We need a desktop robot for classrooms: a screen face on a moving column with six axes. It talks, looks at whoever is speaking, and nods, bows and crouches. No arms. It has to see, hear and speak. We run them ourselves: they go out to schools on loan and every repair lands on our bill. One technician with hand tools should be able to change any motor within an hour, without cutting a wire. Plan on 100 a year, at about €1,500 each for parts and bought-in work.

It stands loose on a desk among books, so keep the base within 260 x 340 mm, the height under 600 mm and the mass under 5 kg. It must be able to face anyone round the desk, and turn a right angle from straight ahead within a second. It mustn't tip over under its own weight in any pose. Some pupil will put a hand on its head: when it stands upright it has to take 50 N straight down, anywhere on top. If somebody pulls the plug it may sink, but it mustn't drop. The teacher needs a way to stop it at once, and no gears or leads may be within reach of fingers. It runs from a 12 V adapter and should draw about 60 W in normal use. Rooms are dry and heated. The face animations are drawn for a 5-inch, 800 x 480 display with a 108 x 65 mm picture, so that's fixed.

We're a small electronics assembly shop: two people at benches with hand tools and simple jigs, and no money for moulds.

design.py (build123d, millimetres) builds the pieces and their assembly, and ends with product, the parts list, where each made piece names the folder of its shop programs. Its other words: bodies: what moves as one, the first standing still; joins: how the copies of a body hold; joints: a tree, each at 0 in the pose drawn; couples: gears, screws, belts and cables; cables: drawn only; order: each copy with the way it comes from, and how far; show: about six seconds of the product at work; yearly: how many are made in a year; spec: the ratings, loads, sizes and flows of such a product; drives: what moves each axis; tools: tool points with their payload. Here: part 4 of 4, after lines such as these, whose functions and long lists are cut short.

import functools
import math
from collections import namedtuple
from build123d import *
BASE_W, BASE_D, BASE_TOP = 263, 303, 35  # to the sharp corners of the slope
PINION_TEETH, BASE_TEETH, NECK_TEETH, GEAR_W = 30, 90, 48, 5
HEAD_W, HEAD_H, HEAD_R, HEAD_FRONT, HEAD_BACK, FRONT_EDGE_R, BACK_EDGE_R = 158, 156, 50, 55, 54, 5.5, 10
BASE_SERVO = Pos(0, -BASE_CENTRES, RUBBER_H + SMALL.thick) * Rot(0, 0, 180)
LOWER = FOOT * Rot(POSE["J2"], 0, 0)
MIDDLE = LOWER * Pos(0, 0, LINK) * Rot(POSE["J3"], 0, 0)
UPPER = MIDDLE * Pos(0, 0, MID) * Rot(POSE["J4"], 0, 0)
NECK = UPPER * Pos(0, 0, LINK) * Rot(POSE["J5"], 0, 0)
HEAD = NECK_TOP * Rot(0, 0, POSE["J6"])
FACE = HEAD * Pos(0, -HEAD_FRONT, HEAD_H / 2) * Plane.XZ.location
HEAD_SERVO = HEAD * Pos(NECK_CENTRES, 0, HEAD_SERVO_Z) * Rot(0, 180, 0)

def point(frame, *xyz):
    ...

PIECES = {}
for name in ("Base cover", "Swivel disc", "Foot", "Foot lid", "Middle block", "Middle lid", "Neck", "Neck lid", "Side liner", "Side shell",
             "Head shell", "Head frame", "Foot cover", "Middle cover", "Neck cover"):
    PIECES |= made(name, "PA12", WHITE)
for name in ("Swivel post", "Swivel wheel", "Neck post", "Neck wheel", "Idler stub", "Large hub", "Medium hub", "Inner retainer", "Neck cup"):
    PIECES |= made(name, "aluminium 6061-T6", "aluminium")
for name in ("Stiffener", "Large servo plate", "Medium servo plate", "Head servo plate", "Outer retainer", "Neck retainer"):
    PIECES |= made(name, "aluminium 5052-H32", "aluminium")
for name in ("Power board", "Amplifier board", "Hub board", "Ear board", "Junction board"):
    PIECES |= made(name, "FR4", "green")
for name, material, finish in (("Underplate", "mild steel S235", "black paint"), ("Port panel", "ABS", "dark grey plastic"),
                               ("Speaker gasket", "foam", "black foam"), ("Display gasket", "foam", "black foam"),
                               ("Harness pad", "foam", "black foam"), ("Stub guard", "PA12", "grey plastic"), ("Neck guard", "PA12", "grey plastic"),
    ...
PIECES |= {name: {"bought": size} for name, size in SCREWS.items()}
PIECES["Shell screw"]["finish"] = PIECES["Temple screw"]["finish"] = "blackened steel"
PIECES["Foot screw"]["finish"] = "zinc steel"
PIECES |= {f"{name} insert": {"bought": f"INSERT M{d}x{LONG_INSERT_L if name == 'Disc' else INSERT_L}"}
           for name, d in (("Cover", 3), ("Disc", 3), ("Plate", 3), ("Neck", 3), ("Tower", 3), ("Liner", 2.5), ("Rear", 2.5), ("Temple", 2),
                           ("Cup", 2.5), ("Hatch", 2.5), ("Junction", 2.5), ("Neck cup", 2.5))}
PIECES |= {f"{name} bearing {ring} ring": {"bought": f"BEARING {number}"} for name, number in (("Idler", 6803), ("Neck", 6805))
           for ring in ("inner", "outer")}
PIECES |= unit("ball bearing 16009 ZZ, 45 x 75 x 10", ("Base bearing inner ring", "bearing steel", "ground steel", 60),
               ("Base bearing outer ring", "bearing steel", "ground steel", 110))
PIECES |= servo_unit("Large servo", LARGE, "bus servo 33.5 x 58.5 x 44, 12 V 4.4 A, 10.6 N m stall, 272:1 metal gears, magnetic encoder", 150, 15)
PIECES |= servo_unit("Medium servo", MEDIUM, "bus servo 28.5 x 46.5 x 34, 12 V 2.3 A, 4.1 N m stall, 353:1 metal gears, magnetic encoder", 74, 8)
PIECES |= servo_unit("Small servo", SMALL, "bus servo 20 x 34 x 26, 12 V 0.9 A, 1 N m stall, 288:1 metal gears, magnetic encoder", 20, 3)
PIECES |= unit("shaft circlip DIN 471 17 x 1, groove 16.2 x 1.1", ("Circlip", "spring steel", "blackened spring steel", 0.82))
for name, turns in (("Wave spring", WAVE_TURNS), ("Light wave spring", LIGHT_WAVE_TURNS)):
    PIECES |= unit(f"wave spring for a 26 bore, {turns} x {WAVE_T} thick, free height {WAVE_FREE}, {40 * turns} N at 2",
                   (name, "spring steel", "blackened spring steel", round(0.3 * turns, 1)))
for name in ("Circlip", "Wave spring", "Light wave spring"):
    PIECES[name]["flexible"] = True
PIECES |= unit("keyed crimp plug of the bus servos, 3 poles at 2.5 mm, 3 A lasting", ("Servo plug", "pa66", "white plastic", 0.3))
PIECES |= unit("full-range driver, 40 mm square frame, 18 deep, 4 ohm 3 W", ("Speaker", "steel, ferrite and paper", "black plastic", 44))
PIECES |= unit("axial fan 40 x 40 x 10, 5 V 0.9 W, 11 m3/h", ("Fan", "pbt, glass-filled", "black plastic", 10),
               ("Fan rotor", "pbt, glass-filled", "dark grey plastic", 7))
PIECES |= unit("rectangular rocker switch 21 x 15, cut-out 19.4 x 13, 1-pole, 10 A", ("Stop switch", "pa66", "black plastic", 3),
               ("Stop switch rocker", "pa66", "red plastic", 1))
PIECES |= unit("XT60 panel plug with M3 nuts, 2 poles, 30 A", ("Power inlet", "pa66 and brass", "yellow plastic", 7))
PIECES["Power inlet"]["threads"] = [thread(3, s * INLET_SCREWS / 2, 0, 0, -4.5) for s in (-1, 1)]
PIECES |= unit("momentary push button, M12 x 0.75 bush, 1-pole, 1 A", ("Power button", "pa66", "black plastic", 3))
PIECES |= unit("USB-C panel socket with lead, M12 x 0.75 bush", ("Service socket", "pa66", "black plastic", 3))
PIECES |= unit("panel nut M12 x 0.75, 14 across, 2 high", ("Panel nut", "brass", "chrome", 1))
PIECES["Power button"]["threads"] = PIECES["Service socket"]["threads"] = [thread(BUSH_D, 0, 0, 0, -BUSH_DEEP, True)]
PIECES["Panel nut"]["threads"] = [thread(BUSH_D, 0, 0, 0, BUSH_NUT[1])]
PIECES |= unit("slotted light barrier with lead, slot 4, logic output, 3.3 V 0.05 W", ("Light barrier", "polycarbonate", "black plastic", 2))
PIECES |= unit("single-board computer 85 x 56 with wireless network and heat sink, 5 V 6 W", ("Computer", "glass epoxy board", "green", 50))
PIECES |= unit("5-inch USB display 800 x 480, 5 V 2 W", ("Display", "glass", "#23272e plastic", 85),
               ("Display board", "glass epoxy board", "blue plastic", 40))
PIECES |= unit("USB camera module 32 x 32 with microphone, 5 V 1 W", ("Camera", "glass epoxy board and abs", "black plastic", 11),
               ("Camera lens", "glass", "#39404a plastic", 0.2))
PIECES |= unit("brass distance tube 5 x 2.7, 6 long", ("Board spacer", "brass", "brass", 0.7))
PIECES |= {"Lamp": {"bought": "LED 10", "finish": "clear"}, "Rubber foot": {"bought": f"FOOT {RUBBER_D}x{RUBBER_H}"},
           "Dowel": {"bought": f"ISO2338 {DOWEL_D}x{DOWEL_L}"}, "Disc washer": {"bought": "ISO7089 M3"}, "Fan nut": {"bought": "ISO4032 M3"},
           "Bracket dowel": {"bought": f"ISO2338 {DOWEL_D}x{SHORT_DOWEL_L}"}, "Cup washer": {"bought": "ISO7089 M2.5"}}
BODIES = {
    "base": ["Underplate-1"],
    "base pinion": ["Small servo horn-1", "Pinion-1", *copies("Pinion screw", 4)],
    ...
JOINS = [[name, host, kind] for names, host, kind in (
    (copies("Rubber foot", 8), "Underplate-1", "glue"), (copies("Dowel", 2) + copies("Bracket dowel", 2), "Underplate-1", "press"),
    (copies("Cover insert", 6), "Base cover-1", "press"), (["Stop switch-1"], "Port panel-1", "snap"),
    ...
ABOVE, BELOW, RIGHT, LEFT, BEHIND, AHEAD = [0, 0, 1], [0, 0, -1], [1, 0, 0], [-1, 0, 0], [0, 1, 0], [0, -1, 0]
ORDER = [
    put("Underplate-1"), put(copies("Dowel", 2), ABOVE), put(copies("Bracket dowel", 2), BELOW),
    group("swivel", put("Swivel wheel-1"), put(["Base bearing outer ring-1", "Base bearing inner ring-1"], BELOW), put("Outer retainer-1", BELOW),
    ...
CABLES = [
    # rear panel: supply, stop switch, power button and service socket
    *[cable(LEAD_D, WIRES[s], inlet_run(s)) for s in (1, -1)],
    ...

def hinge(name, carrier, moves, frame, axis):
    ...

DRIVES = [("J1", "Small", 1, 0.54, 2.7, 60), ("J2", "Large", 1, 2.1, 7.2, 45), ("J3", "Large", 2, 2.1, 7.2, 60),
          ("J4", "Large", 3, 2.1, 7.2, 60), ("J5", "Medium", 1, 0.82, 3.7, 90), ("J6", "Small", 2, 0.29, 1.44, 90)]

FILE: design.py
product = {
    "name": "Desktop classroom robot with screen face",
    "yearly": 100,
    "pieces": PIECES,
    "bodies": BODIES,
    "joins": JOINS,
    "joints": [hinge("J1", "base", "foot", Pos(0, 0, BASE_TOP), ABOVE), hinge("J2", "foot", "lower links", LOWER, RIGHT),
               hinge("J3", "lower links", "middle", MIDDLE, RIGHT),
               hinge("J4", "middle", "upper links", UPPER, RIGHT), hinge("J5", "upper links", "neck", NECK, RIGHT),
               hinge("J6", "neck", "head", HEAD, ABOVE),
               hinge("J1 pinion", "base", "base pinion", BASE_SERVO, ABOVE), hinge("J6 pinion", "head", "head pinion", HEAD_SERVO, BELOW)],
    "couples": [{"follows": "J1 pinion", "drive": "J1", "ratio": -BASE_TEETH / PINION_TEETH, "between": ["Pinion-1", "Swivel wheel-1"]},
                {"follows": "J6 pinion", "drive": "J6", "ratio": NECK_TEETH / PINION_TEETH, "between": ["Pinion-2", "Neck wheel-1"]}],
    "drives": [{"joint": joint, "by": [f"{size} servo-{k}", f"{size} servo horn-{k}"], "rated": rated, "peak": peak, "speed": speed, "brake": False}
               for joint, size, k, rated, peak, speed in DRIVES],
    "tools": [{"on": "Face panel-1", "at": point(FACE, 0, 0, 0), "payload_kg": 0}],  # the head is its only load
    "cables": CABLES,
    "order": ORDER,
    "show": [{"light": True, "move": {"J6": 39}, "seconds": 0.7},
             {"move": {"J1": 45, "J6": 70, "J2": -22, "J3": 55, "J4": -50, "J5": 12}, "seconds": 1.3},
             {"move": {"J5": 34}, "seconds": 0.4},
             {"move": {"J5": 5}, "seconds": 0.4},
             {"move": {"J1": -40, "J6": 0, "J2": 16, "J3": -30, "J4": 20, "J5": -18}, "seconds": 1.5},
             {"move": {"J1": 0, "J6": 39, "J2": -17, "J3": 24, "J4": 32, "J5": 15}, "seconds": 1},
             {"move": {"J6": 0, "J2": 0, "J3": 0, "J4": 0, "J5": 0}, "seconds": 1}],
    "spec": {"grams": 4300, "volts": 12, "watts": 60,
             "loads": [{"on": "Head shell-1", "newtons": 50, "way": BELOW, "at": point(HEAD, 0, 0, HEAD_H)}]},  # a pupil's hand on its head
}
